**Trailer jockey wheel: product brief**

**Who and why**
- Owners of braked trailers and small caravans need to lift the coupling off the tow ball and push the trailer about by hand, alone.
- The product is a hand-wound support leg with a wheel. It stays on the drawbar on the road.

**Load and use**
- Carries 400 kg, standing, at any height and with the wheel pointing any way.
- Lifts at least 225 mm, in no more than 100 turns.
- At most 100 N at the hand under full load, with the leg greased.
- Stays at its height when let go, greased or not.
- Rolls on paving and packed gravel and follows the trailer in any direction. It must not need air.

**Stowing**
- On the road, no part stands more than 200 mm above or below the centre of the mounting.
- Goes into its working position under a hitched drawbar whose centre is 380 mm above the ground.
- Held positively both stowed and working. One hand frees it with at most 80 N, with the leg's weight taken off.

**Fits**
- The flat side of drawbars 50, 75 and 100 mm deep.
- Two M12 U-bolts, 185 mm apart along the bar, with leg centres of 63, 88 or 113 mm.

**Limits**
- Mass: 8.5 kg at most, since it counts as nose weight.
- Outdoors all year, with rain, mud and road salt; still works after five years with yearly greasing.

**Business**
- 20,000 a year.
- Works cost: 30 euros at most.
- We are a general metalware firm with cutting, forming, machining, joining and finishing shops. Regional suppliers offer forgings, castings, extrusions, mouldings in plastic and rubber, springs, coatings and standard parts.

# The design

**What 400 kg does to a trailing wheel**

The load is 400 x 9.81 = 3,924 N. The wheel must follow the trailer, so its axle has to trail the column. I choose 71 mm of trail, which puts 3,924 x 0.071 = 279 N m of bending into the leg. That moment sizes more of this product than the straight load does.

**Getting the leg out of the way**

The simple way to stow a jockey wheel is to slide the whole leg up through a clamp. My leg is about 654 mm from ground to knob when wound in, and the brief allows 200 mm above and below the mounting. A clamp therefore fails at any height. I swing the leg flat along the drawbar instead, on a pivot 311 mm above the ground. Stowed, the furthest point is the tyre, 71 + 100 = 171 mm from the pivot. The U-bolts' middle lies 11.5 mm off the pivot, or up to 24 mm with the 88 mm pair, so that makes up to 195 mm from the centre of the mounting. Swinging down, the tyre sweeps a radius of √(71² + 211²) + 100 = 323 mm, which clears the ground under a drawbar at 380 mm.

This also settles the wheel. At 260 mm across it would reach up to 225 mm when stowed, so I take 200 mm. Air is ruled out by the brief, and by the sum: at 2.5 bar the load needs 15,700 mm² of contact, a patch over 300 mm long on a tyre 47 mm wide. The tyre is solid natural rubber, clamped between two pressed rim halves. It turns on plain flanged bushes at 1,962 / (16 x 16) = 7.7 MPa each. Ball bearings would roll more easily, but over a few metres per use they don't earn their share of 30 euros.

The bushes run on a sleeve that the axle bolt clamps in the fork. At 40 N m the bolt presses it with about 17 kN, or 232 MPa. The load bends it with another 80 MPa, or 116 MPa when someone also pushes sideways with 500 N. That makes 348 MPa, and E355 yields at 355 MPa, so the sleeve is C45 tube, hardened and tempered to a yield of at least 490 MPa.

**Winding without gears**

A screw down the middle, wound from the top, needs no gears, and that serves the cost. A lead of 2 mm takes 113 turns for 225 mm, too many; 3 mm takes 75. A lead of 4 mm on 16 mm would hold only while friction stays above 0.088, too near what grease can give. With 3 mm the limit is 0.064. So it is Tr 16 x 3, a special pitch for this diameter, rolled on C45. At full lift it could take about 34 kN before buckling; a 12 mm screw would buckle at about 7 kN.

The moment presses the leg against its guides. At full lift about 94 mm is still guided, so each guide takes 279 / 0.094 = 2.96 kN. At a friction of 0.15 that adds 890 N to the lift. The screw then needs 4,814 N x 7.25 mm x tan 12.6° = 7.8 N m, or 68 N on a 115 mm crank. A plain thrust washer would add about 60 N and break the limit, so I buy a 51101 ball thrust bearing.

The bearing sits under a cap welded into the top of the outer tube. The ductile iron nut has a cupped head that rises round the screw's collar and the foot of the bearing when the leg is wound in. This gives guided length without a taller column. The nut's flange rests on the inner tube, so its press fit and four dimples carry none of the lifting load. They hold the hanging leg, the screw's torque and the pull when the leg is wound hard in. A spring pin through the screw's tip ends the travel at 250 mm.

The inner tube is 40 x 3.5 mm. Where it meets the fork, bending gives 279,000 / 3,372 = 83 MPa and the straight load 10 MPa. The outer tube is 48 x 3.5 mm, leaving 0.5 mm of play on the nut's head.

The fork must not swing about on the road. I slope its crown by 25° and cut the outer tube's foot to match. Winding in turns the fork straight, unless it starts nearly backwards, and seats it, with no extra piece.

**Holding the column to the drawbar**

The worst case is the wheel trailing away from the drawbar. The load then stands 55 + 71 = 126 mm from the plate's face and tips the bracket with 494 N m. A turned boss, welded into a channel-shaped carrier, passes through the mounting plate. Three M8 bolts clamp a 76 mm disc behind it. The boss is 0.5 mm longer than the plate is thick, so the joint turns freely however tight the bolts are.

Half of the 494 N m twists the plate towards each U-bolt. People will also push the trailer with the leg wound high, and 500 N from the side at full lift brings each half to (494 + 500 x 0.561) / 2 = 387 N m. Across the lock holes, 8 mm of S355 would then see 183 MPa, close to its yield in shear of 205 MPa; 10 mm sees 117 MPa. I take 10 mm and pay about 0.4 kg for the last 2 mm. The plate's four pads stand 12 mm behind its centre, which leaves 3.5 mm between disc and drawbar. Four holes in each row give all three U-bolt widths, as the 88 mm pair borrows one hole from each of the others.

For the lock I bend one 12 mm rod into a U. Its two legs are the lock pins and its bow is the pull handle. Four holes in the plate give a lock every 90°, so the same bracket suits either side of a trailer. With the wheel trailing along the bar, each pin takes 279 / (2 x 0.053) = 2.6 kN, or 23 MPa in shear. In shear alone one pin would do, but two share the load and keep the handle square. Two springs press the pins home with about 43 N together, rising to 61 N when pulled. Stop tubes inside them end the pull at 10 mm, against 8 mm of engagement.

**What 20,000 a year pays for**

The volume carries press tools, so plate, carrier, fork and rim halves are pressed from S355 strip. That asks for one thickness in each, generous bends, and holes clear of the bends or pierced after forming. The plate's bends, 5 mm inside on 10 mm strip, are tight and need a press trial. The tubes are sawn from stock, then faced and bored where something must fit. Boss, nut and hub are turned. The crank's boss has a side socket, so it is investment cast solid and drilled; the crank arm is copper brazed into it. Knob and lid are moulded in PA6, and the grip is PVC moulded over the handle. Bearing, bushes, pins, bolts, rivets and label are bought. Exposed steel, apart from the stainless latch springs, gets 8 µm of zinc; screw and nut run in grease.

**Putting it together**

Welding comes first: boss to carrier, carrier and cap to outer tube, inner tube to fork. After plating, the nut is pressed in and dimpled, the screw wound in, and its stop pin driven through a 12 mm hole in the inner tube. Plate and disc go on the boss, then springs and handle into the carrier. The leg slides up from below with its bearing, and the crank is pinned on top. The riveted wheel, the axle and the knob finish it.

**Check against the brief**

- 400 kg: missed. The sections above have reserve, but two places look close to yield at the rating: the sharp tip of the inner tube's mitre and the lock handle. Under a raised coupling that is too little margin: the inner tube needs a thicker wall and the handle a stronger steel, each chosen from its worked-out stress. For the tip that means counting how the fork's crown gives under it, for the handle the bending when one pin carries everything. Carrier, disc and fork have no sum at the rating yet and need one too. A proof load must then settle them all.
- Lift: met, 250 mm. Turns: met, 75 for 225 mm.
- Hand force: met when greased, 68 N at full lift. With tube and thread very dry I estimate about 118 N.
- Holding height: holds down to a friction of 0.064; nothing but the thread holds it. That a greased thread stays above this when shaken isn't shown and must be measured. If it doesn't, a 2.5 mm lead lowers the limit to 0.052, at 90 turns.
- Rolling and following on gravel: to be tested. The fork turns freely only when clear of its slanted seat, which winding the leg out by 30 mm ensures. No air is needed.
- Stowed envelope: 195 mm at worst, but play in the lock holes lets the tyre sag about 4 mm and the U-bolts' holes add 1 mm, which uses up the 200 mm. Met if the 88 mm pair takes the holes centred 1 mm off the pivot, as the instructions must say: then 171 + 11.5 + 5 = 188 mm at most. Working position under the drawbar: met, at most 347 mm with the pivot 24 mm below the bar's centre.
- Lock: met, two pins in every position. Release: met, 61 N with the weight off. Stowed, the leg hangs on the pins, and dry pins pull harder unless the wheel is lifted.
- U-bolts and drawbars: met, with rows 185 mm apart and leg centres of 63, 88 and 113 mm.
- Mass: missed. It comes to about 10.3 kg against 8.5 kg, with the thick plate and large pivot as main causes, and the inner tube's thicker wall comes on top. A moulded nylon rim and a thinner outer tube must win weight back, if their strength allows; the buyer must say whether any excess left is acceptable.
- Five years outdoors: to be tested, but not with this coating. There are no seals, only zinc, grease and a drain in the fork's crown. Where roads are salted, some 2 to 4 µm of zinc goes each year (ISO 9223, class C4), so 8 µm is gone within four. Exposed steel needs a longer-lasting coat, such as zinc-nickel.
- Works cost: not costed; it must be worked out against the 30 euros before release. The gearless crank, plain bushes and pressed parts serve it.

One limit belongs in the user's instructions. At full load and full lift, a side push of about 500 N may use up the bracket's reserve, so the trailer should be moved with the leg wound low. People will still push it wound high. The 10 mm plate stands that, but carrier, disc, inner tube and lock handle must be worked out for it too, as a push along the bar doubles the load on the pins.

Not yet in the model that follows:
- the stronger inner tube and handle, the longer-lasting coat, and whatever carrier, disc and fork turn out to need, which hold up release;
- the lighter rim and outer tube, which hold it up too unless the buyer accepts the weight.

design.py (build123d, millimetres) builds the pieces and their assembly, and ends with product, the parts list, where each made piece names the folder of its shop programs. Its other words: bodies: what moves as one, the first standing still; joins: how the copies of a body hold; joints: a tree, each at 0 in the pose drawn; after: joints that move first; holds_by: the pair that keeps a setting, or hand, or load; stops: copies that meet at the end of a range; loops: pins that close a linkage; springs: their two ends; order: each copy with the way it comes from, and how far; show: about six seconds of the product at work; stands: false if it is held, hung or bolted down; mounted: what a wall, door or bench holds; carries: the load of its use; yearly: how many are made in a year; spec: the ratings, loads, sizes and flows of such a product; turn: leaves its place by turning.

FILE: design.py
"""Swing-up trailer jockey wheel: 400 kg, 200 mm wheel, 250 mm lift."""
from math import cos, radians, sin, tan

from build123d import *


ON_FLOOR = (Align.CENTER, Align.CENTER, Align.MIN)
HANGING = (Align.CENTER, Align.CENTER, Align.MAX)

CASTER_TURN = -30
CRANK_TURN = -22
WHEEL_TURN = 12

# Wheel
TYRE_D, TYRE_W, TYRE_EDGE, TYRE_CROWN = 200, 47, 3, 1
TYRE_BORE, TYRE_SQUEEZE = 134, 0.8  # the tyre's foot fills the rim, whose halves press so far into it
GROOVES, GROOVE_PITCH, GROOVE_W, GROOVE_DEPTH = 5, 7, 2.5, 2.5
RIM_D, RIM_T, RIM_DEPTH = 167, 2.4, 20.5
RIM_RINGS = (20, 36, 70, 77)  # radii: top and foot of the hub cone, foot and top of the wall
RIM_BENDS = (4, 8, 14, 4)  # bend radii at these rings, on the back of the sheet
RIBS, RIB_H, RIB_SLOPE = 6, 13, 45
RIB_TOP_R, RIB_ROOT_R = 2, 4.5  # ridges and roots rounded
RIVET_D, RIVET_HOLE, RIVET_CIRCLE, RIVET_HEAD_D, RIVET_HEAD_H = 6, 6.2, 53, 10.5, 3.6
HUB_D, HUB_SPIGOT, HUB_L, HUB_CHAMFER = 28, 24, 54, 0.5
HUB_LIP_D, HUB_LIP_T, HUB_END_D = 27, 1.2, 22.3  # as swaged
BUSH_BORE, BUSH_D, BUSH_L, BUSH_FLANGE_D, BUSH_FLANGE_T = 16, 18, 17, 24, 1
SLEEVE_D, SLEEVE_WALL = 15.875, 1.6  # 5/8 inch drawn tube
AXLE_BOLT, AXLE_NUT = (12, 90, 18, 7.5), (12, 18, 10.8, 14.4)  # ISO 4017, ISO 7040
AXLE_Z = TYRE_D / 2

# Fork: u runs down the crown from the column's axis, v square to it
FORK_T, FORK_GAP, FORK_BEND_R = 6, 57, 7.5
CROWN_SLOPE, CROWN_Z, CROWN_REAR, CROWN_FRONT = 25, 192, -38, 27
TRAIL, FORK_TIP_R, AXLE_HOLE = 71, 19, 12.5
FORK_REAR_TOUCH, FORK_FRONT_TOUCH = 166, -36  # where the leg's edges run into its round tip, degrees
DRAIN_D = 10
AXLE_U = -TRAIL * cos(radians(CROWN_SLOPE)) + (CROWN_Z - AXLE_Z) * sin(radians(CROWN_SLOPE))
AXLE_V = -TRAIL * sin(radians(CROWN_SLOPE)) - (CROWN_Z - AXLE_Z) * cos(radians(CROWN_SLOPE))

# Column
OUTER_D, OUTER_EDGE_R, TOP_Z, STROKE = 48, 1.5, 570, 250
OUTER_WALL, INNER_D, INNER_WALL = 3.5, 40, 3.5
CAP_SEAT, CAP_D, CAP_T, CAP_HOLE = 43, 42.7, 6, 12.5
COLLAR_D, COLLAR_T, COLLAR_HOLE = 26, 4, 12.2
NUT_SEAT, NUT_SEAT_L, SEAT_LEAD, ACCESS_D = 34, 28, 0.5, 12
BEARING_BORE, BEARING_D, BEARING_H, BEARING_WASHER, BEARING_BALL = 12, 26, 9, 3, 4.8  # 51101
BEARING_TRACK = (BEARING_BORE + BEARING_D) / 4
LABEL_Z, LABEL_H, LABEL_T, LABEL_WRAP, LABEL_FACING = 440, 76, 0.15, 180, -90
OUTER_FOOT_Z = CROWN_Z + OUTER_D * tan(radians(CROWN_SLOPE)) * abs(sin(radians(CASTER_TURN / 2)))
SHOULDER_Z = TOP_Z - CAP_T - BEARING_H - COLLAR_T

SCREW_D, LEAD = 16, 3  # the rolled and the tapped thread are plain at the major diameter
SHANK_D, SHANK_L = 14.29, 5  # 9/16 inch rod, as it is before rolling
JOURNAL_D, JOURNAL_L, TIP_D, TIP_L, TIP_BEYOND = 11.98, 35, 12.4, 12, 8
NUT_L, NUT_FLANGE, NUT_GRIP, NUT_BELOW = 30, 4, 0.08, 19  # the fork seats before the nut reaches the cap or the thread's end
GUIDE_D, GUIDE_BORE, GUIDE_H = 40.5, 30, 21  # the nut's head rises round the collar and guides the leg
NUT_NECK_D, NUT_NECK_L, NUT_MOUTH, CHAMFER = 33, 3, 17, 1
STAKES, STAKE_BALL, STAKE_H, STAKE_DEPTH, STAKE_DOWN = 4, 7.5, 6, 1.5, 16  # dimples of the inner tube in the nut's groove
SCREW_PIN_D, SCREW_PIN_WALL, SCREW_PIN_TAPER, PIN_L = 5, 1, 1, 24  # ISO 8752
NUT_Z = SHOULDER_Z - NUT_BELOW
INNER_L = NUT_Z - NUT_FLANGE - CROWN_Z
STOP_PIN_Z = -(NUT_BELOW + NUT_L + STROKE + SCREW_PIN_D / 2)  # from the screw's shoulder
ACCESS_Z = SHOULDER_Z + STOP_PIN_Z - CROWN_Z
SCREW_TIP_Z = STOP_PIN_Z - TIP_BEYOND
THREAD_END, THREAD_CHAMFER = SCREW_TIP_Z + TIP_L, (SCREW_D - TIP_D) / 2
NUT_SPIGOT = NUT_SEAT + NUT_GRIP  # before knurling
NUT_WAIST = NUT_SEAT - 2 * STAKE_DEPTH

# Crank
BOSS_D, BOSS_H, BOSS_EDGE, BOSS_BLEND, BOSS_FLOAT = 28, 23, 1, 0.8, 0.5
SOCKET_D, SOCKET_END, ARM_H = 15, 26, 13.5
BOSS_BORE, BOSS_BORE_DEPTH, BOSS_PIN_H, SOCKET_BORE, SOCKET_DEPTH = 12, 16.5, 8.5, 10.1, 15
ARM_D, ARM_BEND_R, ARM_CHAMFER, CRANK_R = 10, 15, 0.5, 115
BOSS_Z = TOP_Z + BOSS_FLOAT
DRIVE_PIN_Z = BOSS_Z + BOSS_PIN_H - SHOULDER_Z  # from the screw's shoulder
ARM_Z = BOSS_Z + ARM_H

# Knob
KNOB_D, KNOB_H, NECK_D, NECK_H, KNOB_CONE_H, KNOB_EDGE_R, KNOB_LIFT = 41, 46, 22, 17, 6, 3, 18
FLUTES, FLUTE_R, FLUTE_DEPTH = 8, 12, 0.8
LID_D, LID_TOP_D, LID_H = 39, 28, 6
KNOB_WALL, KNOB_BORE, KNOB_SEAT_H, KNOB_BLEND, DRAFT = 2.5, 10.3, 39, 0.6, 1
SPIGOT_D, SPIGOT_BORE, KNOB_STEP_H = 8, 8.3, 25  # the knob rests on the arm's shoulder
STEM_D, NECK_BORE, KNOB_WEB_H, KNOB_WEB_T = 14, 18, 8, 3
SNAP_D, SNAP_BARB, SNAP_RAMP, SNAP_DOWN, SNAP_PLAY, SKIRT_H, SKIRT_T = 36, 0.5, 0.7, 3, 0.05, 5.5, 1.5
PUSH_CAP_D, PUSH_CAP_H, PUSH_CAP_BORE, PUSH_CAP_IN, KNOB_PLAY = 16, 6.3, 7.91, 4, 0.4
M8_WASHER = (8.4, 16, 1.6)  # ISO 7089
PUSH_CAP_Z = KNOB_SEAT_H + M8_WASHER[2] + KNOB_PLAY
ARM_RISE = KNOB_LIFT + PUSH_CAP_Z + PUSH_CAP_IN
SPIGOT_L = ARM_RISE - KNOB_LIFT - KNOB_STEP_H

# Mounting plate; it takes M12 U-bolts for drawbars 50, 75 and 100 deep
PIVOT_Z = 311
PLATE_Y, PLATE_T = 55, 10
PLATE_W, PLATE_L, PLATE_CORNER, PLATE_CORNER_R = 125, 212, 13, 8
MOUNT_HOLE, MOUNT_ROWS, MOUNT_PITCHES, MOUNT_OFFSET = 14, 185, (63, 113), -11.5
EAR_TIP, EAR_TIP_Y, EAR_TOP, EAR_ROOT_Y = -89, 90, -73, 60
PAD_DEPTH, PAD_SLOPE, PAD_X, PAD_Y, PAD_R, PAD_BEND_R = 12, 40, 12.5, 76, 24, 5  # bend and plate together stay under SPINE_R
SPINE_R = 16  # the low rib between two pads lets both lie on the flat of a 50 mm drawbar

# Carrier and pivot
CARRIER_T, CARRIER_W, CARRIER_H, CARRIER_BEND_R = 7, 105, 122, 7
FLANGE_KNEE_Y, HORN_X, HORN_Y = 28, -28, 8
TAB_Y, TAB_W, TAB_END, TAB_CORNER_R = 1, 26, 24, 3
PIVOT_HOLE, PIVOT_D, PIVOT_FLOAT = 45, 44.7, 0.5  # the boss turns in the plate
WEB_HOLE, PIVOT_SPIGOT, PIVOT_SPIGOT_L = 40, 39.8, 13  # and is welded into the carrier's web by a 6 mm fillet
DISC_D, DISC_T = 76, 8  # lies behind the plate's raised centre
PIVOT_BOLTS, PIVOT_CIRCLE, PIVOT_BOLT_HOLE = 3, 13, 8.4
PIVOT_BOLT_D, PIVOT_BOLT_L, PIVOT_HEAD_D, PIVOT_KEY = 8, 20, 17.92, 5  # ISO 10642
PIVOT_L = PLATE_T + PIVOT_FLOAT
WEB_Y = PLATE_Y - CARRIER_T
TAB_X = CARRIER_W / 2 - TAB_W

# Latch
LOCK_AT, LOCK_D, LOCK_BEND_R = 37.5, 12, 18
BOW_GAP, BOW_ANGLE, BOW_RUN, GRIP_D, GRIP_END_R = 1, 45, 10, 17, 2
LOCK_HOLE, LOCK_IN, LOCK_PULL, LOCK_CHAMFER = 13, 8, 10, 1  # the holes take 1 mm of error in the legs' pitch
PIN_D, PIN_WALL, PIN_TAPER = 4, 0.8, 0.75  # ISO 8752
SPRING_D, SPRING_WIRE, SPRING_COILS, SPRING_FREE = 19, 1.4, 7, 58
STOP_TUBE_D, STOP_TUBE_WALL = 15, 1
M12_WASHER = (13, 24, 2.5)  # ISO 7089
LOCK_TIP_Y = PLATE_Y + LOCK_IN
LOCK_LEG = LOCK_TIP_Y - TAB_Y + BOW_GAP
LOCK_PIN_Y = WEB_Y - PIN_D / 2
LOCK_WASHER_Y = WEB_Y - PIN_D
SPRING_Y = TAB_Y + CARRIER_T
SPRING_L = LOCK_WASHER_Y - M12_WASHER[2] - SPRING_Y
STOP_TUBE_L = SPRING_L - LOCK_PULL
LOCK_PLACES = [(x, y) for x in (-LOCK_AT, LOCK_AT) for y in (-LOCK_AT, LOCK_AT)]
MOUNT_PLACES = [(MOUNT_OFFSET + s * p / 2, t * MOUNT_ROWS / 2) for p in MOUNT_PITCHES for s in (-1, 1) for t in (-1, 1)]
PIVOT_PLACES = [(p.position.X, p.position.Y) for p in PolarLocations(PIVOT_CIRCLE, PIVOT_BOLTS, 90)]
RIVET_PLACES = [(p.position.X, p.position.Y) for p in PolarLocations(RIVET_CIRCLE, RIBS, 180 / RIBS)]


def ring(bore, outside, height):
    with BuildPart() as part:
        Cylinder(outside / 2, height, align=ON_FLOOR)
        Hole(bore / 2)
    return part.part


def drilled(d, depth):
    """The room that a 118 degree drill leaves, from z = 0 down."""
    with BuildPart() as room:
        with BuildSketch(Plane.XZ):
            Polygon((0, 0), (0, -depth - d / 2 / tan(radians(59))), (d / 2, -depth), (d / 2, 0), align=None)
        revolve(axis=Axis.Z)
    return room.part


# ---------------------------------------------------------------- bracket

def plate_form(under):
    """All that lies behind the surface that runs so far under the plate's front face."""
    grow, size = under * tan(radians(PAD_SLOPE / 2)), 200

    def inner_edges(faces):
        return [e for f in faces for e in f.edges() if abs(e.center().X - MOUNT_OFFSET) < 0.9 * size and abs(e.center().Y) < 0.9 * size]

    with BuildPart() as form:
        with Locations((MOUNT_OFFSET, 0, PAD_DEPTH - under)):
            Box(2 * size, 2 * size, 5 * PAD_DEPTH, align=HANGING)
        with BuildSketch(Plane.XY.offset(-under - PAD_DEPTH)):
            with Locations((MOUNT_OFFSET, 0)):
                with GridLocations(2 * PAD_X + size, 2 * PAD_Y + size, 2, 2):
                    RectangleRounded(size + 2 * grow, size + 2 * grow, PAD_R + grow)
        extrude(amount=2 * PAD_DEPTH, taper=PAD_SLOPE - 90, mode=Mode.SUBTRACT)
        fillet(form.edges(Select.NEW).filter_by(lambda e: abs(e.center().X - MOUNT_OFFSET) < 0.01), SPINE_R - under)
        fillet(inner_edges(form.faces().filter_by(Plane.XY).group_by(Axis.Z)[1]), PAD_BEND_R + under)
        split(bisect_by=Plane.XY.offset(-under), keep=Keep.BOTTOM)
        fillet(inner_edges(form.faces().group_by(Axis.Z)[-1]), PAD_BEND_R + PLATE_T - under)
    return form.part


def plate_outline():
    half, end = PLATE_W / 2, PLATE_L / 2
    upper = [(half, end - PLATE_CORNER), (half - PLATE_CORNER, end), (EAR_TOP, end), (EAR_TIP, EAR_TIP_Y), (-half, EAR_ROOT_Y)]
    with BuildSketch() as outline:
        Polygon(*upper, *[(x, -y) for x, y in reversed(upper)], align=None)
        fillet(outline.vertices(), PLATE_CORNER_R)
    return outline.sketch


def make_mounting_plate():
    front, back, outline = plate_form(0), plate_form(PLATE_T), plate_outline()
    with BuildPart() as plate:
        extrude(outline, amount=-PAD_DEPTH - 2 * PLATE_T)
        add(front, mode=Mode.INTERSECT)
        add(back, mode=Mode.SUBTRACT)
        for d, places in ((MOUNT_HOLE, MOUNT_PLACES), (LOCK_HOLE, LOCK_PLACES), (PIVOT_HOLE, [(0, 0)])):
            with Locations(*places):
                Hole(d / 2)
    return plate.part


def flange_outline():
    """A flange and its tab seen along the column, whose axis is the origin."""
    half, step_y = CARRIER_W / 2, TAB_Y + CARRIER_BEND_R + 1.5 * CARRIER_T
    with BuildSketch() as outline:
        Polygon((-half, PLATE_Y), (-half, FLANGE_KNEE_Y), (HORN_X, HORN_Y), (0, HORN_Y), (0, step_y), (TAB_X, step_y),
                (TAB_X, TAB_Y), (half, TAB_Y), (half, PLATE_Y), align=None)
        Circle(OUTER_D / 2, mode=Mode.SUBTRACT)
    return outline.sketch


def carrier_section(front):
    """Web and flanges seen from the side, bent in again at y = front."""
    with BuildSketch(Plane.YZ) as section:
        with Locations(((front + PLATE_Y) / 2, 0)):
            RectangleRounded(PLATE_Y - front, CARRIER_H, CARRIER_BEND_R + CARRIER_T)
            RectangleRounded(WEB_Y - front - CARRIER_T, CARRIER_H - 2 * CARRIER_T, CARRIER_BEND_R, mode=Mode.SUBTRACT)
        with Locations((front, 0)):
            Rectangle(4 * CARRIER_T, 2 * TAB_END, mode=Mode.SUBTRACT)
    return section.sketch


def make_carrier():
    outline, plain, with_tabs = flange_outline(), carrier_section(-OUTER_D), carrier_section(TAB_Y)
    with BuildPart() as carrier:
        extrude(plain, amount=CARRIER_W / 2, dir=(-1, 0, 0))
        extrude(with_tabs, amount=CARRIER_W / 2, dir=(1, 0, 0))
        extrude(outline, amount=CARRIER_H, both=True, mode=Mode.INTERSECT)
        fillet(carrier.edges().filter_by(Axis.Y).filter_by(lambda e: abs(abs(e.center().Z) - TAB_END) < 0.01), TAB_CORNER_R)
        with Locations(Plane.XZ.offset(-PLATE_Y)):
            Hole(WEB_HOLE / 2)
            with Locations((LOCK_AT, LOCK_AT), (LOCK_AT, -LOCK_AT)):
                Hole(LOCK_HOLE / 2)
    return carrier.part


def make_pivot_boss():
    with BuildPart() as boss:
        Cylinder(PIVOT_SPIGOT / 2, PIVOT_SPIGOT_L, align=ON_FLOOR)
        Cylinder(PIVOT_D / 2, PIVOT_L, align=HANGING)
        ends = boss.faces().sort_by(Axis.Z)
        chamfer(ends[0].edges() + ends[-1].edges(), CHAMFER / 2)
        with Locations(*PIVOT_PLACES):
            Hole(PIVOT_BOLT_D / 2)
    return boss.part


def make_retaining_disc():
    with BuildPart() as disc:
        Cylinder(DISC_D / 2, DISC_T, align=ON_FLOOR)
        with Locations(*[(x, y, DISC_T) for x, y in PIVOT_PLACES]):
            CounterSinkHole(PIVOT_BOLT_HOLE / 2, PIVOT_HEAD_D / 2, counter_sink_angle=90)
    return disc.part


def handle_edges():
    """Centre line of one half of the lock handle, from the leg's tip to the middle of the bow."""
    with BuildLine():
        leg = Line((LOCK_AT, 0), (LOCK_AT, -LOCK_LEG))
        jog = JernArc(leg @ 1, leg % 1, LOCK_BEND_R, BOW_ANGLE)
        run = Line(jog @ 1, jog @ 1 + (jog % 1) * BOW_RUN)
        corner = JernArc(run @ 1, run % 1, LOCK_BEND_R, -90 - BOW_ANGLE)
        bow = Line(corner @ 1, (0, (corner @ 1).Y))
    return [line.edge() for line in (leg, jog, run, corner, bow)]


def bent_rod(edges, d):
    path = Wire(edges)
    with BuildPart() as rod:
        with BuildSketch(Plane(path @ 0, z_dir=path % 0)):
            Circle(d / 2)
        sweep(path=path)
    return rod.part


def make_lock_handle():
    half = bent_rod(handle_edges(), LOCK_D)
    with BuildPart() as handle:
        add(half)
        chamfer(handle.faces().sort_by(Axis.Y)[-1].edges(), LOCK_CHAMFER)
        with Locations((LOCK_AT, LOCK_PIN_Y - LOCK_TIP_Y)):
            Hole(PIN_D / 2)
        mirror(about=Plane.YZ)
    return handle.part


def make_grip():
    outside, inside = (bent_rod(handle_edges()[2:], d) for d in (GRIP_D, LOCK_D))
    with BuildPart() as grip:
        add(outside)
        fillet(grip.faces().filter_by(GeomType.PLANE).sort_by(Axis.X)[-1].edges(), GRIP_END_R)
        add(inside, mode=Mode.SUBTRACT)
        mirror(about=Plane.YZ)
    return grip.part


def make_latch_spring():
    return ring(SPRING_D - 2 * SPRING_WIRE, SPRING_D, SPRING_L)


def make_stop_tube():
    return ring(STOP_TUBE_D - 2 * STOP_TUBE_WALL, STOP_TUBE_D, STOP_TUBE_L)


# ---------------------------------------------------------------- column

def mitred_tube(d, wall, length):
    """The slanted end passes through the origin and falls toward +x."""
    with BuildPart() as tube:
        with Locations((0, 0, length)):
            Cylinder(d / 2, length + d, align=HANGING)
            Hole(d / 2 - wall)
        split(bisect_by=Plane.XY.rotated((0, CROWN_SLOPE, 0)))
    return tube.part


def make_outer_tube():
    blank = mitred_tube(OUTER_D, OUTER_WALL, TOP_Z - OUTER_FOOT_Z)
    with BuildPart() as tube:
        add(blank)
        fillet(tube.faces().sort_by(Axis.Z)[-1].outer_wire().edges(), OUTER_EDGE_R)
        with Locations((0, 0, TOP_Z - OUTER_FOOT_Z)):
            Hole(CAP_SEAT / 2, CAP_T)
    return tube.part


def inner_blank():
    """The stop pin goes in and comes out through the cross hole"""
    blank = mitred_tube(INNER_D, INNER_WALL, INNER_L)
    with BuildPart() as tube:
        add(blank)
        with Locations((0, 0, INNER_L)):
            CounterSinkHole(NUT_SEAT / 2, NUT_SEAT / 2 + SEAT_LEAD, NUT_SEAT_L, counter_sink_angle=90)
        with Locations(Location((0, 0, ACCESS_Z), (90, 0, 0))):
            Hole(ACCESS_D / 2)
    return tube.part


def make_inner_tube():
    """A ball punch dimples its wall into the lifting nut's groove once the nut is in"""
    blank, inward = inner_blank(), STAKE_BALL / 2 - STAKE_DEPTH
    with BuildPart() as tube:
        add(blank)
        with Locations((0, 0, INNER_L + NUT_FLANGE - STAKE_DOWN)):
            with PolarLocations(NUT_SEAT / 2 + inward, STAKES, 180 / STAKES):
                Sphere(STAKE_BALL / 2, arc_size2=0, rotation=(0, 90, 0), align=None)
            with PolarLocations(INNER_D / 2 + inward, STAKES, 180 / STAKES):
                Sphere(STAKE_BALL / 2, mode=Mode.SUBTRACT)
    return tube.part


def make_top_cap():
    return ring(CAP_HOLE, CAP_D, CAP_T)


def make_screw_collar():
    return ring(COLLAR_HOLE, COLLAR_D, COLLAR_T)


def make_lead_screw():
    r, tip, shank, journal = (d / 2 for d in (SCREW_D, TIP_D, SHANK_D, JOURNAL_D))
    with BuildPart() as screw:
        with BuildSketch(Plane.XZ):
            Polygon((0, SCREW_TIP_Z), (tip - CHAMFER, SCREW_TIP_Z), (tip, SCREW_TIP_Z + CHAMFER), (tip, THREAD_END),
                    (r, THREAD_END + THREAD_CHAMFER), (r, -SHANK_L), (shank, -SHANK_L), (shank, 0), (journal, 0),
                    (journal, JOURNAL_L - CHAMFER), (journal - CHAMFER, JOURNAL_L), (0, JOURNAL_L), align=None)
        revolve(axis=Axis.Z)
        with Locations(*[Location((0, 0, z), (90, 0, 0)) for z in (STOP_PIN_Z, DRIVE_PIN_Z)]):
            Cylinder(SCREW_PIN_D / 2, SCREW_D, mode=Mode.SUBTRACT)
    return screw.part

def make_lifting_nut():
    r, cup, spigot, neck, bore, mouth = (d / 2 for d in (GUIDE_D, GUIDE_BORE, NUT_SPIGOT, NUT_NECK_D, SCREW_D, NUT_MOUTH))
    with BuildPart() as nut:
        with BuildSketch(Plane.XZ):
            Polygon((mouth, -NUT_L), (spigot - CHAMFER, -NUT_L), (spigot, 2 * CHAMFER - NUT_L), (spigot, -NUT_FLANGE - NUT_NECK_L),
                    (neck, -NUT_FLANGE - NUT_NECK_L), (neck, -NUT_FLANGE), (r, -NUT_FLANGE), (r, GUIDE_H - CHAMFER), (r - CHAMFER, GUIDE_H),
                    (cup, GUIDE_H), (cup, 0), (mouth, 0), (bore, bore - mouth), (bore, mouth - bore - NUT_L), align=None)
            with Locations((NUT_WAIST / 2, -STAKE_DOWN)):
                Rectangle(r, STAKE_H, align=(Align.MIN, Align.CENTER), mode=Mode.SUBTRACT)
        revolve(axis=Axis.Z)
    return nut.part


def make_label():
    with BuildPart() as label:
        with BuildSketch(Plane.XZ):
            with Locations((OUTER_D / 2, 0)):
                Rectangle(LABEL_T, LABEL_H, align=Align.MIN)
        revolve(axis=Axis.Z, revolution_arc=LABEL_WRAP)
    return label.part


# ---------------------------------------------------------------- crank

def boss_blank():
    with BuildPart() as blank:
        Cylinder(BOSS_D / 2, BOSS_H, align=ON_FLOOR)
        fillet(blank.edges().filter_by(GeomType.CIRCLE), BOSS_EDGE)
        with BuildSketch(Plane.YZ):
            with Locations((0, ARM_H)):
                Circle(SOCKET_D / 2)
        extrude(amount=-SOCKET_END)
        fillet(blank.edges(Select.NEW), BOSS_BLEND)
    return blank.part

def make_crank_boss():
    blank, bore, socket = boss_blank(), drilled(BOSS_BORE, BOSS_BORE_DEPTH), drilled(SOCKET_BORE, SOCKET_DEPTH)
    with BuildPart() as boss:
        add(blank)
        add(Rot(180, 0, 0) * bore, mode=Mode.SUBTRACT)
        add(Location((-SOCKET_END, 0, ARM_H), (0, -90, 0)) * socket, mode=Mode.SUBTRACT)
        with Locations(Location((0, 0, BOSS_PIN_H), (90, 0, 0))):
            Cylinder(SCREW_PIN_D / 2, 2 * BOSS_D, mode=Mode.SUBTRACT)
    return boss.part


def make_crank_arm():
    with BuildLine() as path:
        FilletPolyline((SOCKET_DEPTH - SOCKET_END, 0, 0), (-CRANK_R, 0, 0), (-CRANK_R, 0, ARM_RISE), radius=ARM_BEND_R)
    rod = bent_rod(path.edges(), ARM_D)
    with BuildPart() as arm:
        add(rod)
        with BuildSketch(Plane(origin=(-CRANK_R, 0, ARM_RISE))):
            Circle(ARM_D)
            Circle(SPIGOT_D / 2, mode=Mode.SUBTRACT)
        extrude(amount=-SPIGOT_L, mode=Mode.SUBTRACT)
        chamfer(arm.faces().sort_by(Axis.X)[-1].edges() + arm.faces().sort_by(Axis.Z)[-1].edges(), ARM_CHAMFER)
    return arm.part


def make_knob():
    lean = tan(radians(DRAFT))
    r, neck, bore, step, stem, hollow, snap = (d / 2 for d in (KNOB_D, NECK_D, KNOB_BORE, SPIGOT_BORE, STEM_D, NECK_BORE, SNAP_D))
    head_z, floor_z, snap_z = NECK_H + KNOB_CONE_H, KNOB_WEB_H + KNOB_WEB_T, KNOB_H - SNAP_DOWN
    shoulder = [(neck + NECK_H * lean, NECK_H), (r - (KNOB_H - head_z) * lean, head_z)]
    inside_shoulder = [(snap - 0.3, head_z + 1.2), (hollow + 0.2, NECK_H + 1.3)]
    web_top, web_under = [(hollow, floor_z), (stem + 0.2, floor_z)], [(stem + 0.1, KNOB_WEB_H), (hollow - 0.1, KNOB_WEB_H)]
    groove = [(snap + 0.1, KNOB_H), (snap, snap_z + SNAP_RAMP), (snap + SNAP_BARB, snap_z), (snap, snap_z - SNAP_DOWN)]
    with BuildPart() as knob:
        with BuildSketch(Plane.XZ) as section:
            Polygon((bore, KNOB_STEP_H), (bore + 0.22, 0), (stem - 0.1, 0), *web_under, (hollow + 0.1, 0), (neck, 0), *shoulder, (r, KNOB_H),
                    *groove, *inside_shoulder, *web_top, (stem - 0.1, KNOB_SEAT_H), (step + 0.13, KNOB_SEAT_H), (step, KNOB_STEP_H), align=None)
            for points, radius in ((shoulder, KNOB_EDGE_R), (inside_shoulder, KNOB_EDGE_R), (web_top + web_under, KNOB_BLEND)):
                fillet([section.vertices().sort_by_distance(p)[0] for p in points], radius)
        revolve(axis=Axis.Z)
        with PolarLocations(r + FLUTE_R - FLUTE_DEPTH, FLUTES, 180 / FLUTES):
            with Locations(Location((0, 0, KNOB_H), (0, DRAFT, 0))):
                Cylinder(FLUTE_R, 2 * (KNOB_H - NECK_H), mode=Mode.SUBTRACT)
    return knob.part


def make_knob_lid():
    """Closes the knob and bears no load; it snaps in"""
    skirt, top = SNAP_D / 2 - SNAP_PLAY, LID_H - KNOB_WALL
    blends = [(LID_TOP_D / 2, LID_H), (LID_TOP_D / 2 - 1, top), (skirt - SKIRT_T - 0.2, 0.5)]
    barb = [(skirt, -SKIRT_H), (skirt + SNAP_BARB, -SNAP_DOWN), (skirt, SNAP_RAMP - SNAP_DOWN), (skirt, 0)]
    with BuildPart() as lid:
        with BuildSketch(Plane.XZ) as section:
            Polygon(blends[0], (0, LID_H), (0, top), *blends[1:], (skirt - SKIRT_T, -SKIRT_H), *barb, (LID_D / 2, 0), (LID_D / 2 - 0.05, 1), align=None)
            fillet([section.vertices().sort_by_distance(p)[0] for p in blends], KNOB_EDGE_R)
        revolve(axis=Axis.Z)
    return lid.part


# ---------------------------------------------------------------- fork and wheel

def fork_leg():
    """A leg's outline in u and v, up to the top of the crown."""
    axle, bend_v = Vector(AXLE_U, AXLE_V), -FORK_T - FORK_BEND_R
    rear, front = (Vector(FORK_TIP_R, 0).rotate(Axis.Z, a) for a in (FORK_REAR_TOUCH, FORK_FRONT_TOUCH))
    with BuildSketch() as leg:
        with BuildLine():
            tip = CenterArc(axle, FORK_TIP_R, FORK_REAR_TOUCH, 360 + FORK_FRONT_TOUCH - FORK_REAR_TOUCH)
            TangentArc(axle + rear, (CROWN_REAR, bend_v), tangent=-(tip % 0))
            TangentArc(axle + front, (CROWN_FRONT, bend_v), tangent=tip % 1)
            Polyline((CROWN_REAR, bend_v), (CROWN_REAR, 0), (CROWN_FRONT, 0), (CROWN_FRONT, bend_v))
        make_face()
    return leg.sketch


def make_fork():
    leg, deep = fork_leg(), 2 * TYRE_D
    with BuildPart() as fork:
        with BuildSketch(Plane.YZ):
            with Locations((0, -deep / 2)):
                RectangleRounded(FORK_GAP + 2 * FORK_T, deep, FORK_BEND_R + FORK_T)
                RectangleRounded(FORK_GAP, deep - 2 * FORK_T, FORK_BEND_R, mode=Mode.SUBTRACT)
        extrude(amount=TYRE_D / 2, both=True)
        extrude(Plane.XZ * leg, amount=FORK_GAP, both=True, mode=Mode.INTERSECT)
        Hole(DRAIN_D / 2)
        with Locations(Location((AXLE_U, 0, AXLE_V), (90, 0, 0))):
            Hole(AXLE_HOLE / 2)
    return fork.part


def rim_section(above):
    """The section of all that lies behind the surface so far above the back of a rim half."""
    corners = list(zip(RIM_RINGS, (RIM_DEPTH, 0, 0, RIM_DEPTH)))
    with BuildSketch() as section:
        Polygon((-RIM_D, -RIM_DEPTH), (RIM_D, -RIM_DEPTH), (RIM_D, RIM_DEPTH), *reversed(corners), (-RIM_D, RIM_DEPTH), align=None)
        for corner, radius in zip(corners, RIM_BENDS):
            fillet(section.vertices().sort_by_distance(corner)[0], radius)
        if above:
            offset(amount=above, kind=Kind.INTERSECTION)
        split(bisect_by=Plane.YZ)
    return section.sketch


def rim_form(above):
    """All that lies behind that surface, with the ribs."""
    section, foot = rim_section(above), (RIB_H + 2 * RIM_T) / tan(radians(RIB_SLOPE))
    with BuildPart() as rib:
        with BuildSketch(Plane.YZ.offset(RIM_RINGS[0])) as vee:
            Polygon((-foot, -2 * RIM_T), (foot, -2 * RIM_T), (0, RIB_H), align=None)
            fillet(vee.vertices().sort_by(Axis.Y)[-1], RIB_TOP_R)
            if above:
                offset(amount=above, kind=Kind.INTERSECTION)
        extrude(amount=RIM_RINGS[-1] - RIM_RINGS[0])
    with BuildPart() as form:
        revolve(Rot(0, 0, 180 / RIBS) * (Plane.XZ * section), axis=Axis.Z)
        with PolarLocations(0, RIBS):
            add(rib.part)
        fillet(form.edges(Select.NEW), RIB_ROOT_R - above)
    return form.part


def make_rim_half():
    front, back = rim_form(RIM_T), rim_form(0)
    with BuildPart() as rim:
        with Locations((0, 0, -RIM_T)):
            Cylinder(RIM_D / 2, 2 * RIM_DEPTH, align=ON_FLOOR)
        add(front, mode=Mode.INTERSECT)
        add(back, mode=Mode.SUBTRACT)
        Hole(HUB_SPIGOT / 2)
        with Locations(*RIVET_PLACES):
            Hole(RIVET_HOLE / 2)
    return rim.part


def make_tyre():
    r, half, seat = TYRE_D / 2, TYRE_W / 2, rim_section(TYRE_SQUEEZE)
    with BuildSketch() as section:
        with BuildLine():
            ThreePointArc((r - TYRE_CROWN, -half), (r, 0), (r - TYRE_CROWN, half))
            Polyline((r - TYRE_CROWN, half), (TYRE_BORE / 2, half), (TYRE_BORE / 2, -half), (r - TYRE_CROWN, -half))
        make_face()
        fillet(section.vertices().group_by(Axis.X)[-1], TYRE_EDGE)
        with BuildSketch(mode=Mode.SUBTRACT):
            Rectangle(RIM_D + 1, TYRE_W)
            add(seat, mode=Mode.SUBTRACT)
            split(bisect_by=Plane.XZ, keep=Keep.BOTTOM)
            mirror(about=Plane.XZ)
        with Locations((r, 0)):
            with GridLocations(0, GROOVE_PITCH, 1, GROOVES):
                SlotOverall(2 * GROOVE_DEPTH, GROOVE_W, mode=Mode.SUBTRACT)
    with BuildPart() as tyre:
        revolve(Plane.XZ * section.sketch, axis=Axis.Z)
    return tyre.part


def hub_blank(end_d):
    with BuildPart() as hub:
        Cylinder(end_d / 2, HUB_L)
        Hole(BUSH_D / 2)
        chamfer(hub.edges().filter_by(GeomType.CIRCLE), HUB_CHAMFER)
        Cylinder(HUB_D / 2, 2 * RIM_DEPTH)
        Hole(BUSH_D / 2)
    return hub.part


def make_hub():
    """Each spigot is swaged until it fills its rim half's hole and a lip clamps the sheet to the shoulder"""
    blank, seat, lip = hub_blank(HUB_END_D), ring(BUSH_D, HUB_SPIGOT, RIM_T), ring(BUSH_D, HUB_LIP_D, HUB_LIP_T)
    with BuildPart() as hub:
        add(blank)
        with Locations(Location(), Rot(180, 0, 0)):
            add([Pos(0, 0, RIM_DEPTH) * seat, Pos(0, 0, RIM_DEPTH + RIM_T) * lip])
    return hub.part


def make_axle_sleeve():
    return ring(SLEEVE_D - 2 * SLEEVE_WALL, SLEEVE_D, FORK_GAP)


# ---------------------------------------------------------------- bought parts

def hexagon(across, height):
    with BuildPart() as part:
        with BuildSketch():
            RegularPolygon(across / 2, 6, major_radius=False)
        extrude(amount=height)
        with BuildPart(mode=Mode.INTERSECT) as round_:
            Cylinder(across * 0.58, height, align=ON_FLOOR)
            chamfer(round_.edges().filter_by(GeomType.CIRCLE), across * 0.07)
    return part.part


def make_axle_bolt():
    d, length, across, head = AXLE_BOLT
    block = hexagon(across, head)
    with BuildPart() as bolt:
        Cylinder(d / 2, length, align=HANGING)
        chamfer(bolt.edges().sort_by(Axis.Z)[0], 0.6)
        add(block)
    return bolt.part


def make_axle_nut():
    d, across, metal, height = AXLE_NUT
    block = hexagon(across, metal)
    with BuildPart() as nut:
        Cylinder(across * 0.47, height, align=ON_FLOOR)
        fillet(nut.edges().sort_by(Axis.Z)[-1], d / 10)
        add(block)
        Hole(d / 2)
    return nut.part


def make_pivot_bolt():
    with BuildPart() as bolt:
        Cylinder(PIVOT_BOLT_D / 2, PIVOT_BOLT_L, align=HANGING)
        chamfer(bolt.edges().sort_by(Axis.Z)[0], 0.6)
        Cone(PIVOT_BOLT_D / 2, PIVOT_HEAD_D / 2, (PIVOT_HEAD_D - PIVOT_BOLT_D) / 2, align=HANGING)
        with BuildSketch():
            RegularPolygon(PIVOT_KEY / 2, 6, major_radius=False)
        extrude(amount=-0.6 * PIVOT_KEY, mode=Mode.SUBTRACT)
    return bolt.part


def make_spring_washer():
    return ring(*M12_WASHER)


def make_axle_washer():
    return ring(*M12_WASHER)


def make_knob_washer():
    return ring(*M8_WASHER)


def slotted_pin(d, wall, taper):
    with BuildPart() as pin:
        Cylinder(d / 2, PIN_L, align=HANGING)
        chamfer(pin.edges().filter_by(GeomType.CIRCLE), taper, wall / 2)
        Hole(d / 2 - wall)
        with Locations((0, -d / 2)):
            Box(0.6 * wall, d, PIN_L, align=HANGING, mode=Mode.SUBTRACT)
    return pin.part


def make_spring_pin():
    return slotted_pin(PIN_D, PIN_WALL, PIN_TAPER)


def make_screw_pin():
    return slotted_pin(SCREW_PIN_D, SCREW_PIN_WALL, SCREW_PIN_TAPER)


def make_rivet():
    with BuildPart() as rivet:
        with BuildSketch(Plane.XZ):
            with BuildLine():
                Polyline((0, RIVET_HEAD_H), (0, -RIM_T), (RIVET_D / 2, -RIM_T), (RIVET_D / 2, 0), (RIVET_HEAD_D / 2, 0))
                TangentArc((0, RIVET_HEAD_H), (RIVET_HEAD_D / 2, 0), tangent=(1, 0))
            make_face()
        revolve(axis=Axis.Z)
        mirror(about=Plane.XY.offset(-RIM_T))
    return rivet.part


def make_wheel_bush():
    with BuildPart() as bush:
        Cylinder(BUSH_D / 2, BUSH_L - BUSH_FLANGE_T, align=HANGING)
        Cylinder(BUSH_FLANGE_D / 2, BUSH_FLANGE_T, align=ON_FLOOR)
        Hole(BUSH_BORE / 2)
    return bush.part


def make_housing_washer():
    with BuildPart() as washer:
        Cylinder(BEARING_D / 2, BEARING_WASHER, align=ON_FLOOR)
        Hole((BEARING_BORE + 1) / 2)
        with Locations((0, 0, BEARING_H / 2 + 0.1)):
            Torus(BEARING_TRACK, BEARING_BALL / 2 + 0.1, mode=Mode.SUBTRACT)
    return washer.part


def make_shaft_washer():
    with BuildPart() as washer:
        with Locations((0, 0, BEARING_H)):
            Cylinder(BEARING_D / 2, BEARING_WASHER, align=HANGING)
        Hole(BEARING_BORE / 2)
        with Locations((0, 0, BEARING_H / 2)):
            Torus(BEARING_TRACK, BEARING_BALL / 2)
    return washer.part


def make_push_cap():
    with BuildPart() as cap:
        Cylinder(PUSH_CAP_D / 2, PUSH_CAP_H, align=ON_FLOOR)
        fillet(cap.edges().sort_by(Axis.Z)[-1], 0.65 * PUSH_CAP_H)
        Cylinder(PUSH_CAP_BORE / 2, PUSH_CAP_IN + 0.5, align=ON_FLOOR, mode=Mode.SUBTRACT)
    return cap.part


if __name__ == "__main__":
    def outward(y):
        """On the pivot's axis at y, with z toward the column."""
        return Location((0, y, PIVOT_Z), (90, 0, 0))

    crank = Rot(0, 0, CRANK_TURN)
    knob = crank * Pos(-CRANK_R, 0, ARM_Z + KNOB_LIFT)
    leg = Rot(0, 0, CASTER_TURN)
    axle = leg * Location((-TRAIL, 0, AXLE_Z), (90, 0, 0))
    wheel = axle * Rot(0, 0, WHEEL_TURN)
    flip, across = Rot(180, 0, 0), Rot(90, 0, 0)
    bearing = Pos(0, 0, TOP_Z - CAP_T) * flip
    lock_legs = [Pos(LOCK_AT, z) for z in (LOCK_AT, -LOCK_AT)]
    handle = Location((LOCK_AT, LOCK_TIP_Y, PIVOT_Z), (0, 90, 0))
    rim_half, bush, rivet = make_rim_half(), make_wheel_bush(), make_rivet()
    pin, screw_pin = Pos(0, 0, PIN_L / 2) * make_spring_pin(), Pos(0, 0, PIN_L / 2) * make_screw_pin()
    disc, pivot_bolt = outward(PLATE_Y + PIVOT_L) * Rot(0, 180, 0), make_pivot_bolt()
    spring, washer, stop_tube = make_latch_spring(), make_spring_washer(), make_stop_tube()

    assembly = Compound(children=[
        outward(PLATE_Y) * make_mounting_plate(),  # Mounting plate-1
        outward(PLATE_Y) * make_pivot_boss(),  # Pivot boss-1
        disc * make_retaining_disc(),  # Retaining disc-1
        *[disc * Pos(x, y, DISC_T) * pivot_bolt for x, y in PIVOT_PLACES],  # Pivot bolt
        Pos(0, 0, PIVOT_Z) * make_carrier(),  # Carrier-1
        Pos(0, 0, OUTER_FOOT_Z) * make_outer_tube(),  # Outer tube-1
        Pos(0, 0, TOP_Z - CAP_T) * make_top_cap(),  # Top cap-1
        Location((0, 0, LABEL_Z), (0, 0, LABEL_FACING - LABEL_WRAP / 2)) * make_label(),  # Label-1
        handle * make_lock_handle(),  # Lock handle-1
        handle * make_grip(),  # Grip-1
        *[outward(SPRING_Y + SPRING_L) * at * spring for at in lock_legs],  # Latch spring
        *[outward(SPRING_Y + STOP_TUBE_L) * at * stop_tube for at in lock_legs],  # Stop tube
        *[outward(LOCK_WASHER_Y) * at * washer for at in lock_legs],  # Spring washer
        *[outward(LOCK_PIN_Y) * at * Rot(0, 90, 0) * pin for at in lock_legs],  # Spring pin
        *[crank * Pos(0, 0, SHOULDER_Z + z) * across * screw_pin for z in (DRIVE_PIN_Z, STOP_PIN_Z)],  # Screw pin
        crank * Pos(0, 0, SHOULDER_Z) * make_lead_screw(),  # Lead screw-1
        Pos(0, 0, SHOULDER_Z) * make_screw_collar(),  # Screw collar-1
        bearing * make_shaft_washer(),  # Bearing shaft washer-1
        bearing * make_housing_washer(),  # Bearing housing washer-1
        crank * Pos(0, 0, BOSS_Z) * make_crank_boss(),  # Crank boss-1
        crank * Pos(0, 0, ARM_Z) * make_crank_arm(),  # Crank arm-1
        knob * make_knob(),  # Knob-1
        knob * Pos(0, 0, KNOB_H) * make_knob_lid(),  # Knob lid-1
        knob * Pos(0, 0, KNOB_SEAT_H) * make_knob_washer(),  # Knob washer-1
        knob * Pos(0, 0, PUSH_CAP_Z) * make_push_cap(),  # Push-on cap-1
        leg * Pos(0, 0, NUT_Z) * make_lifting_nut(),  # Lifting nut-1
        leg * Pos(0, 0, CROWN_Z) * make_inner_tube(),  # Inner tube-1
        leg * Location((0, 0, CROWN_Z), (0, CROWN_SLOPE, 0)) * make_fork(),  # Fork-1
        axle * Pos(0, 0, -FORK_GAP / 2) * make_axle_sleeve(),  # Axle sleeve-1
        axle * Pos(0, 0, FORK_GAP / 2 + FORK_T) * make_axle_bolt(),  # Axle bolt-1
        axle * flip * Pos(0, 0, FORK_GAP / 2 + FORK_T) * make_axle_washer(),  # Axle washer-1
        axle * flip * Pos(0, 0, FORK_GAP / 2 + FORK_T + M12_WASHER[2]) * make_axle_nut(),  # Axle nut-1
        wheel * make_tyre(),  # Tyre-1
        wheel * make_hub(),  # Hub-1
        *[wheel * side * rim_half for side in (Location(), flip)],  # Rim half
        *[wheel * side * Pos(0, 0, HUB_L / 2) * bush for side in (Location(), flip)],  # Wheel bush
        *[wheel * Pos(x, y, RIM_T) * rivet for x, y in RIVET_PLACES],  # Rivet
    ])


def copies(name, count):
    return [f"{name}-{k + 1}" for k in range(count)]


def made(name, material, finish="zinc steel", **flags):
    return {name: {"folder": name.lower().replace(" ", "_"), "material": material, "finish": finish, **flags}}


def put(names, way, travel):
    return {"put": names if isinstance(names, list) else [names], "from": way, "travel": travel}


def thread(male, d, pitch, z0, z1, x=0, y=0):
    return {"male": male, "d": d, "pitch": pitch, "from": [x, y, z0], "to": [x, y, z1]}


def turned(angle, x, y, z):
    return list(Vector(x, y, z).rotate(Axis.Z, angle))


MILD = "mild steel S235"
STRONG = "structural steel S355"  # the strip is the cold-forming grade S355MC, the tubes are E355
THRUST = {"bought": "thrust ball bearing 51101", "material": "bearing steel 100Cr6", "finish": "ground steel"}

UP, DOWN, RIGHT, LEFT, FRONT, BACK = [0, 0, 1], [0, 0, -1], [1, 0, 0], [-1, 0, 0], [0, -1, 0], [0, 1, 0]
NEAR, FAR = turned(CASTER_TURN, *FRONT), turned(CASTER_TURN, *BACK)
AXLE_AT = turned(CASTER_TURN, -TRAIL, 0, AXLE_Z)
RATED = 3924  # N
CASTER_FREE = 30  # lift at which the crown clears the slanted tube end all round
TURNS = 360 * STROKE / LEAD

product = {
    "name": "Swing-up trailer jockey wheel",
    "yearly": 20000,

    "pieces": {
        **made("Mounting plate", STRONG), **made("Carrier", STRONG), **made("Retaining disc", STRONG),
        **made("Pivot boss", STRONG),
        **made("Lock handle", STRONG), **made("Grip", "PVC", "#c4142d plastic"),
        **made("Latch spring", "stainless steel 304", "stainless steel"), **made("Stop tube", MILD),
        **made("Outer tube", STRONG), **made("Top cap", MILD), **made("Inner tube", STRONG, set=True), **made("Fork", STRONG),
        **made("Lead screw", "steel C45", "oiled steel", threads=[thread(True, SCREW_D, LEAD, THREAD_END, -SHANK_L)]),
        **made("Lifting nut", "ductile iron", "oiled steel", threads=[thread(False, SCREW_D, LEAD, -NUT_L, 0)]),
        **made("Screw collar", STRONG), **made("Crank boss", "cast steel"), **made("Crank arm", STRONG),
        **made("Knob", "PA6", "#c4142d plastic"), **made("Knob lid", "PA6", "#c4142d plastic"),
        **made("Rim half", STRONG), **made("Tyre", "rubber NR", "black rubber"), **made("Hub", MILD, set=True), **made("Axle sleeve", "steel C45"),  # drawn tube, hardened and tempered
        "Bearing housing washer": {**THRUST, "grams": 8.1},
        "Bearing shaft washer": {**THRUST, "grams": 13.9},
        "Wheel bush": {"bought": "flanged plain bush 16 x 18 x 17, flange 24, plastic", "material": "filled pa6 with solid lubricant", "finish": "dark grey plastic", "grams": 1.6},
        "Spring pin": {"bought": "slotted spring pin ISO 8752 4 x 24, heavy duty, 11.24 kN", "material": "spring steel", "finish": "zinc steel", "grams": 1.4},
        "Screw pin": {"bought": "slotted spring pin ISO 8752 5 x 24, heavy duty, 17.54 kN", "material": "spring steel", "finish": "zinc steel", "grams": 2.2},
        "Push-on cap": {"bought": "capped push-on retainer for an 8 mm shaft", "material": "zinc steel", "finish": "zinc steel", "grams": 1.5},
        "Label": {"bought": "self-adhesive vinyl label 76 x 76", "material": "PVC", "finish": "#f9b013 plastic", "grams": 1},
        "Axle bolt": {"bought": "ISO4017 M12x90", "finish": "zinc steel"},
        "Axle nut": {"bought": "nylon-insert nut ISO 7040 M12, class 8", "material": "zinc steel", "finish": "zinc steel", "grams": 17,
                     "threads": [thread(False, AXLE_NUT[0], 1.75, 0, AXLE_NUT[2])]},
        "Axle washer": {"bought": "ISO7089 M12", "finish": "zinc steel"},
        "Pivot bolt": {"bought": "ISO10642 M8x20", "finish": "zinc steel"},
        "Spring washer": {"bought": "ISO7089 M12", "finish": "zinc steel"},
        "Knob washer": {"bought": "ISO7089 M8", "finish": "zinc steel"},
        "Rivet": {"bought": f"RIVET {RIVET_D}x{2 * RIM_T}", "finish": "zinc steel"},
    },
    "bodies": {  # the stop tubes lie loose inside the springs, and the knob's washer under its cap
        "plate": ["Mounting plate-1"],
        "column": ["Carrier-1", "Pivot boss-1", "Retaining disc-1", *copies("Pivot bolt", PIVOT_BOLTS), "Outer tube-1", "Top cap-1", "Label-1",
                   "Bearing housing washer-1", *copies("Stop tube", 2), *copies("Latch spring", 2)],
        "handle": ["Lock handle-1", "Grip-1", *copies("Spring pin", 2), *copies("Spring washer", 2)],
        "screw": ["Lead screw-1", "Screw collar-1", "Bearing shaft washer-1", "Crank boss-1", "Crank arm-1",
                  *copies("Screw pin", 2), "Push-on cap-1"],
        "knob": ["Knob-1", "Knob lid-1", "Knob washer-1"],
        "leg": ["Inner tube-1", "Lifting nut-1", "Fork-1", "Axle sleeve-1", "Axle bolt-1", "Axle washer-1", "Axle nut-1"],
        "wheel": ["Tyre-1", "Hub-1", *copies("Rim half", 2), *copies("Wheel bush", 2), *copies("Rivet", RIBS)],
    },
    "joins": [
        # All welds are MIG, before plating; their beads are left off
        ["Pivot boss-1", "Carrier-1", "weld"], ["Carrier-1", "Outer tube-1", "weld"], ["Top cap-1", "Outer tube-1", "weld"],
        ["Inner tube-1", "Fork-1", "weld"], ["Crank arm-1", "Crank boss-1", "braze"],  # copper braze, in a furnace
        ["Label-1", "Outer tube-1", "glue"], ["Grip-1", "Lock handle-1", "overmould"],
        ["Lifting nut-1", "Inner tube-1", "press"], ["Inner tube-1", "Lifting nut-1", "stake"],
        *[["Hub-1", name, "stake"] for name in copies("Rim half", 2)],
        ["Knob lid-1", "Knob-1", "snap"],
        ["Push-on cap-1", "Crank arm-1", "press"],  # its spring teeth bite the rod
        # Spring pins and bushes are sold oversize and drawn as fitted.
        *[[name, "Lock handle-1", "press"] for name in copies("Spring pin", 2)],
        ["Screw pin-1", "Crank boss-1", "press"], ["Screw pin-1", "Lead screw-1", "press"], ["Screw pin-2", "Lead screw-1", "press"],
        *[[name, "Hub-1", "press"] for name in copies("Wheel bush", 2)],
    ],
    "joints": [
        # With the latch held out the column turns all round; it locks every 90 degrees.
        {"name": "swivel", "type": "hinge", "on": "plate", "moves": "column", "at": [0, PLATE_Y, PIVOT_Z], "axis": BACK,
         "after": {"latch": LOCK_PULL}, "holds_by": ["Lock handle-1", "Mounting plate-1"]},
        {"name": "latch", "type": "slide", "on": "column", "moves": "handle", "at": [LOCK_AT, WEB_Y, PIVOT_Z], "axis": FRONT, "range": [0, LOCK_PULL]},
        # Clear of the slanted foot the fork turns without end; turned straight, it winds in 6 mm further, till the crown seats on the foot
        {"name": "lift", "type": "turn-slide", "on": "column", "moves": "leg", "at": [0, 0, PIVOT_Z], "axis": DOWN,
         "range": {"slide": [0, STROKE], "turn": [-180, 180]}, "after": {"crank": 360 * CASTER_FREE / LEAD}},
        {"name": "crank", "type": "screw", "pitch": LEAD, "on": "leg", "moves": "screw", "at": [0, 0, NUT_Z], "axis": UP, "range": [0, TURNS]},
        {"name": "knob", "type": "hinge", "on": "screw", "moves": "knob", "at": turned(CRANK_TURN, -CRANK_R, 0, ARM_Z + KNOB_LIFT), "axis": UP},
        {"name": "wheel", "type": "hinge", "on": "leg", "moves": "wheel", "at": AXLE_AT, "axis": NEAR},
    ],
    "loops": [{"between": ["screw", "column"], "at": [0, 0, TOP_Z], "axis": UP}],
    "stops": [
        {"joint": "latch", "at": 0, "between": ["Spring pin-1", "Carrier-1"]},
        {"joint": "latch", "at": LOCK_PULL, "between": ["Spring washer-1", "Stop tube-1"]},
        {"joint": "lift.slide", "at": 0, "between": ["Fork-1", "Outer tube-1"]},  # on the crown's weld bead, 3 mm sooner
        {"joint": "crank", "at": TURNS, "between": ["Lifting nut-1", "Screw pin-2"]},
    ],
    "springs": [{"copy": name, "from": ["column", [LOCK_AT, SPRING_Y, PIVOT_Z + z]], "to": ["handle", [LOCK_AT, SPRING_Y + SPRING_L, PIVOT_Z + z]]}
                for name, z in zip(copies("Latch spring", 2), (LOCK_AT, -LOCK_AT))],
    "order": [
        {"group": "carrier", "steps": [{"put": ["Carrier-1"]}, put("Pivot boss-1", BACK, 20)]},
        {"group": "column", "steps": [{"put": ["Outer tube-1"]}, put("Top cap-1", UP, 20), put("@carrier", BACK, 60)]},
        {"group": "handle", "steps": [{"put": ["Lock handle-1"]}, put("Grip-1", FRONT, 60)]},  # moulded on, not pushed on
        {"group": "crank", "steps": [{"put": ["Crank boss-1"]}, put("Crank arm-1", turned(CRANK_TURN, *LEFT), 30)]},
        {"group": "leg", "steps": [  # welded and plated before the nut is pressed in and staked; thread, bearing and tube are greased
            {"put": ["Fork-1"]}, put("Inner tube-1", UP, 30), put("Lifting nut-1", UP, 30), put("Lead screw-1", UP, 320),
            put("Screw pin-2", turned(CRANK_TURN, *FRONT), 40), put("Screw collar-1", UP, 40),
            put(["Bearing shaft washer-1", "Bearing housing washer-1"], UP, 40)]},
        {"group": "wheel", "steps": [  # the hub is swaged after riveting; the rivets go in straight and are headed in place
            {"put": ["Rim half-2"]}, put(["Hub-1", "Tyre-1"], NEAR, 60), put("Rim half-1", NEAR, 40), put(copies("Rivet", RIBS), NEAR, 30),
            put("Wheel bush-1", NEAR, 20), put("Wheel bush-2", FAR, 20), put("Axle sleeve-1", NEAR, 60)]},
        {"put": ["@column"]},
        put("Mounting plate-1", BACK, 30),  # greased on both faces
        put("Retaining disc-1", BACK, 20),
        put(copies("Pivot bolt", PIVOT_BOLTS), BACK, 25),  # grade 10.9 with thread lock, tightened to 28 N m
        {"group": "upper spring", "steps": [{"put": ["Spring washer-1"]}, put(["Stop tube-1", "Latch spring-1"], FRONT, 50)]},
        {"group": "lower spring", "steps": [{"put": ["Spring washer-2"]}, put(["Stop tube-2", "Latch spring-2"], FRONT, 50)]},
        put("@upper spring", RIGHT, 40), put("@lower spring", RIGHT, 40),  # squeezed to go in
        put("@handle", FRONT, 75),  # legs, guide holes and lock holes are greased
        put(copies("Spring pin", 2), RIGHT, 30),
        put("@leg", DOWN, 420),
        put("@crank", UP, 30),
        put("Screw pin-1", turned(CRANK_TURN, *FRONT), 30),
        put("@wheel", turned(CASTER_TURN, -sin(radians(CROWN_SLOPE)), 0, -cos(radians(CROWN_SLOPE))), 130),
        put("Axle bolt-1", NEAR, 95), put("Axle washer-1", FAR, 25), put("Axle nut-1", FAR, 25),  # 40 N m against the sleeve
        put("Knob-1", UP, 50), put("Knob washer-1", UP, 15), put("Push-on cap-1", UP, 15), put("Knob lid-1", UP, 15),
        put("Label-1", FRONT, 30),
    ],
    "show": [
        {"move": {"latch": LOCK_PULL}, "seconds": 0.4}, {"move": {"swivel": 90}, "seconds": 0.9}, {"move": {"latch": 0}, "seconds": 0.3},
        {"move": {"latch": LOCK_PULL}, "seconds": 0.3}, {"move": {"swivel": 0}, "seconds": 0.9}, {"move": {"latch": 0}, "seconds": 0.3},
        {"move": {"crank": TURNS / 2}, "seconds": 3, "steady": True},
        {"move": {"lift.turn": 120, "wheel": 240}, "seconds": 1.2},
    ],
    "carries": [{"on": ["Axle sleeve-1"], "newtons": RATED, "way": UP}],
    "stands": False,
    "mounted": ["Mounting plate-1"],
    "spec": {
        "work": [{"drive": "crank", "by": "hand", "out": "lift.slide", "travel": STROKE, "newtons": RATED}],
        "loads": [{"on": "Tyre-1", "newtons": RATED, "way": UP, "at": turned(CASTER_TURN, -TRAIL, 0, 0)}],
        "grams": 8500,
        "mates": [["Mounting plate-1", f"holes {MOUNT_ROWS}"]],
    },
}
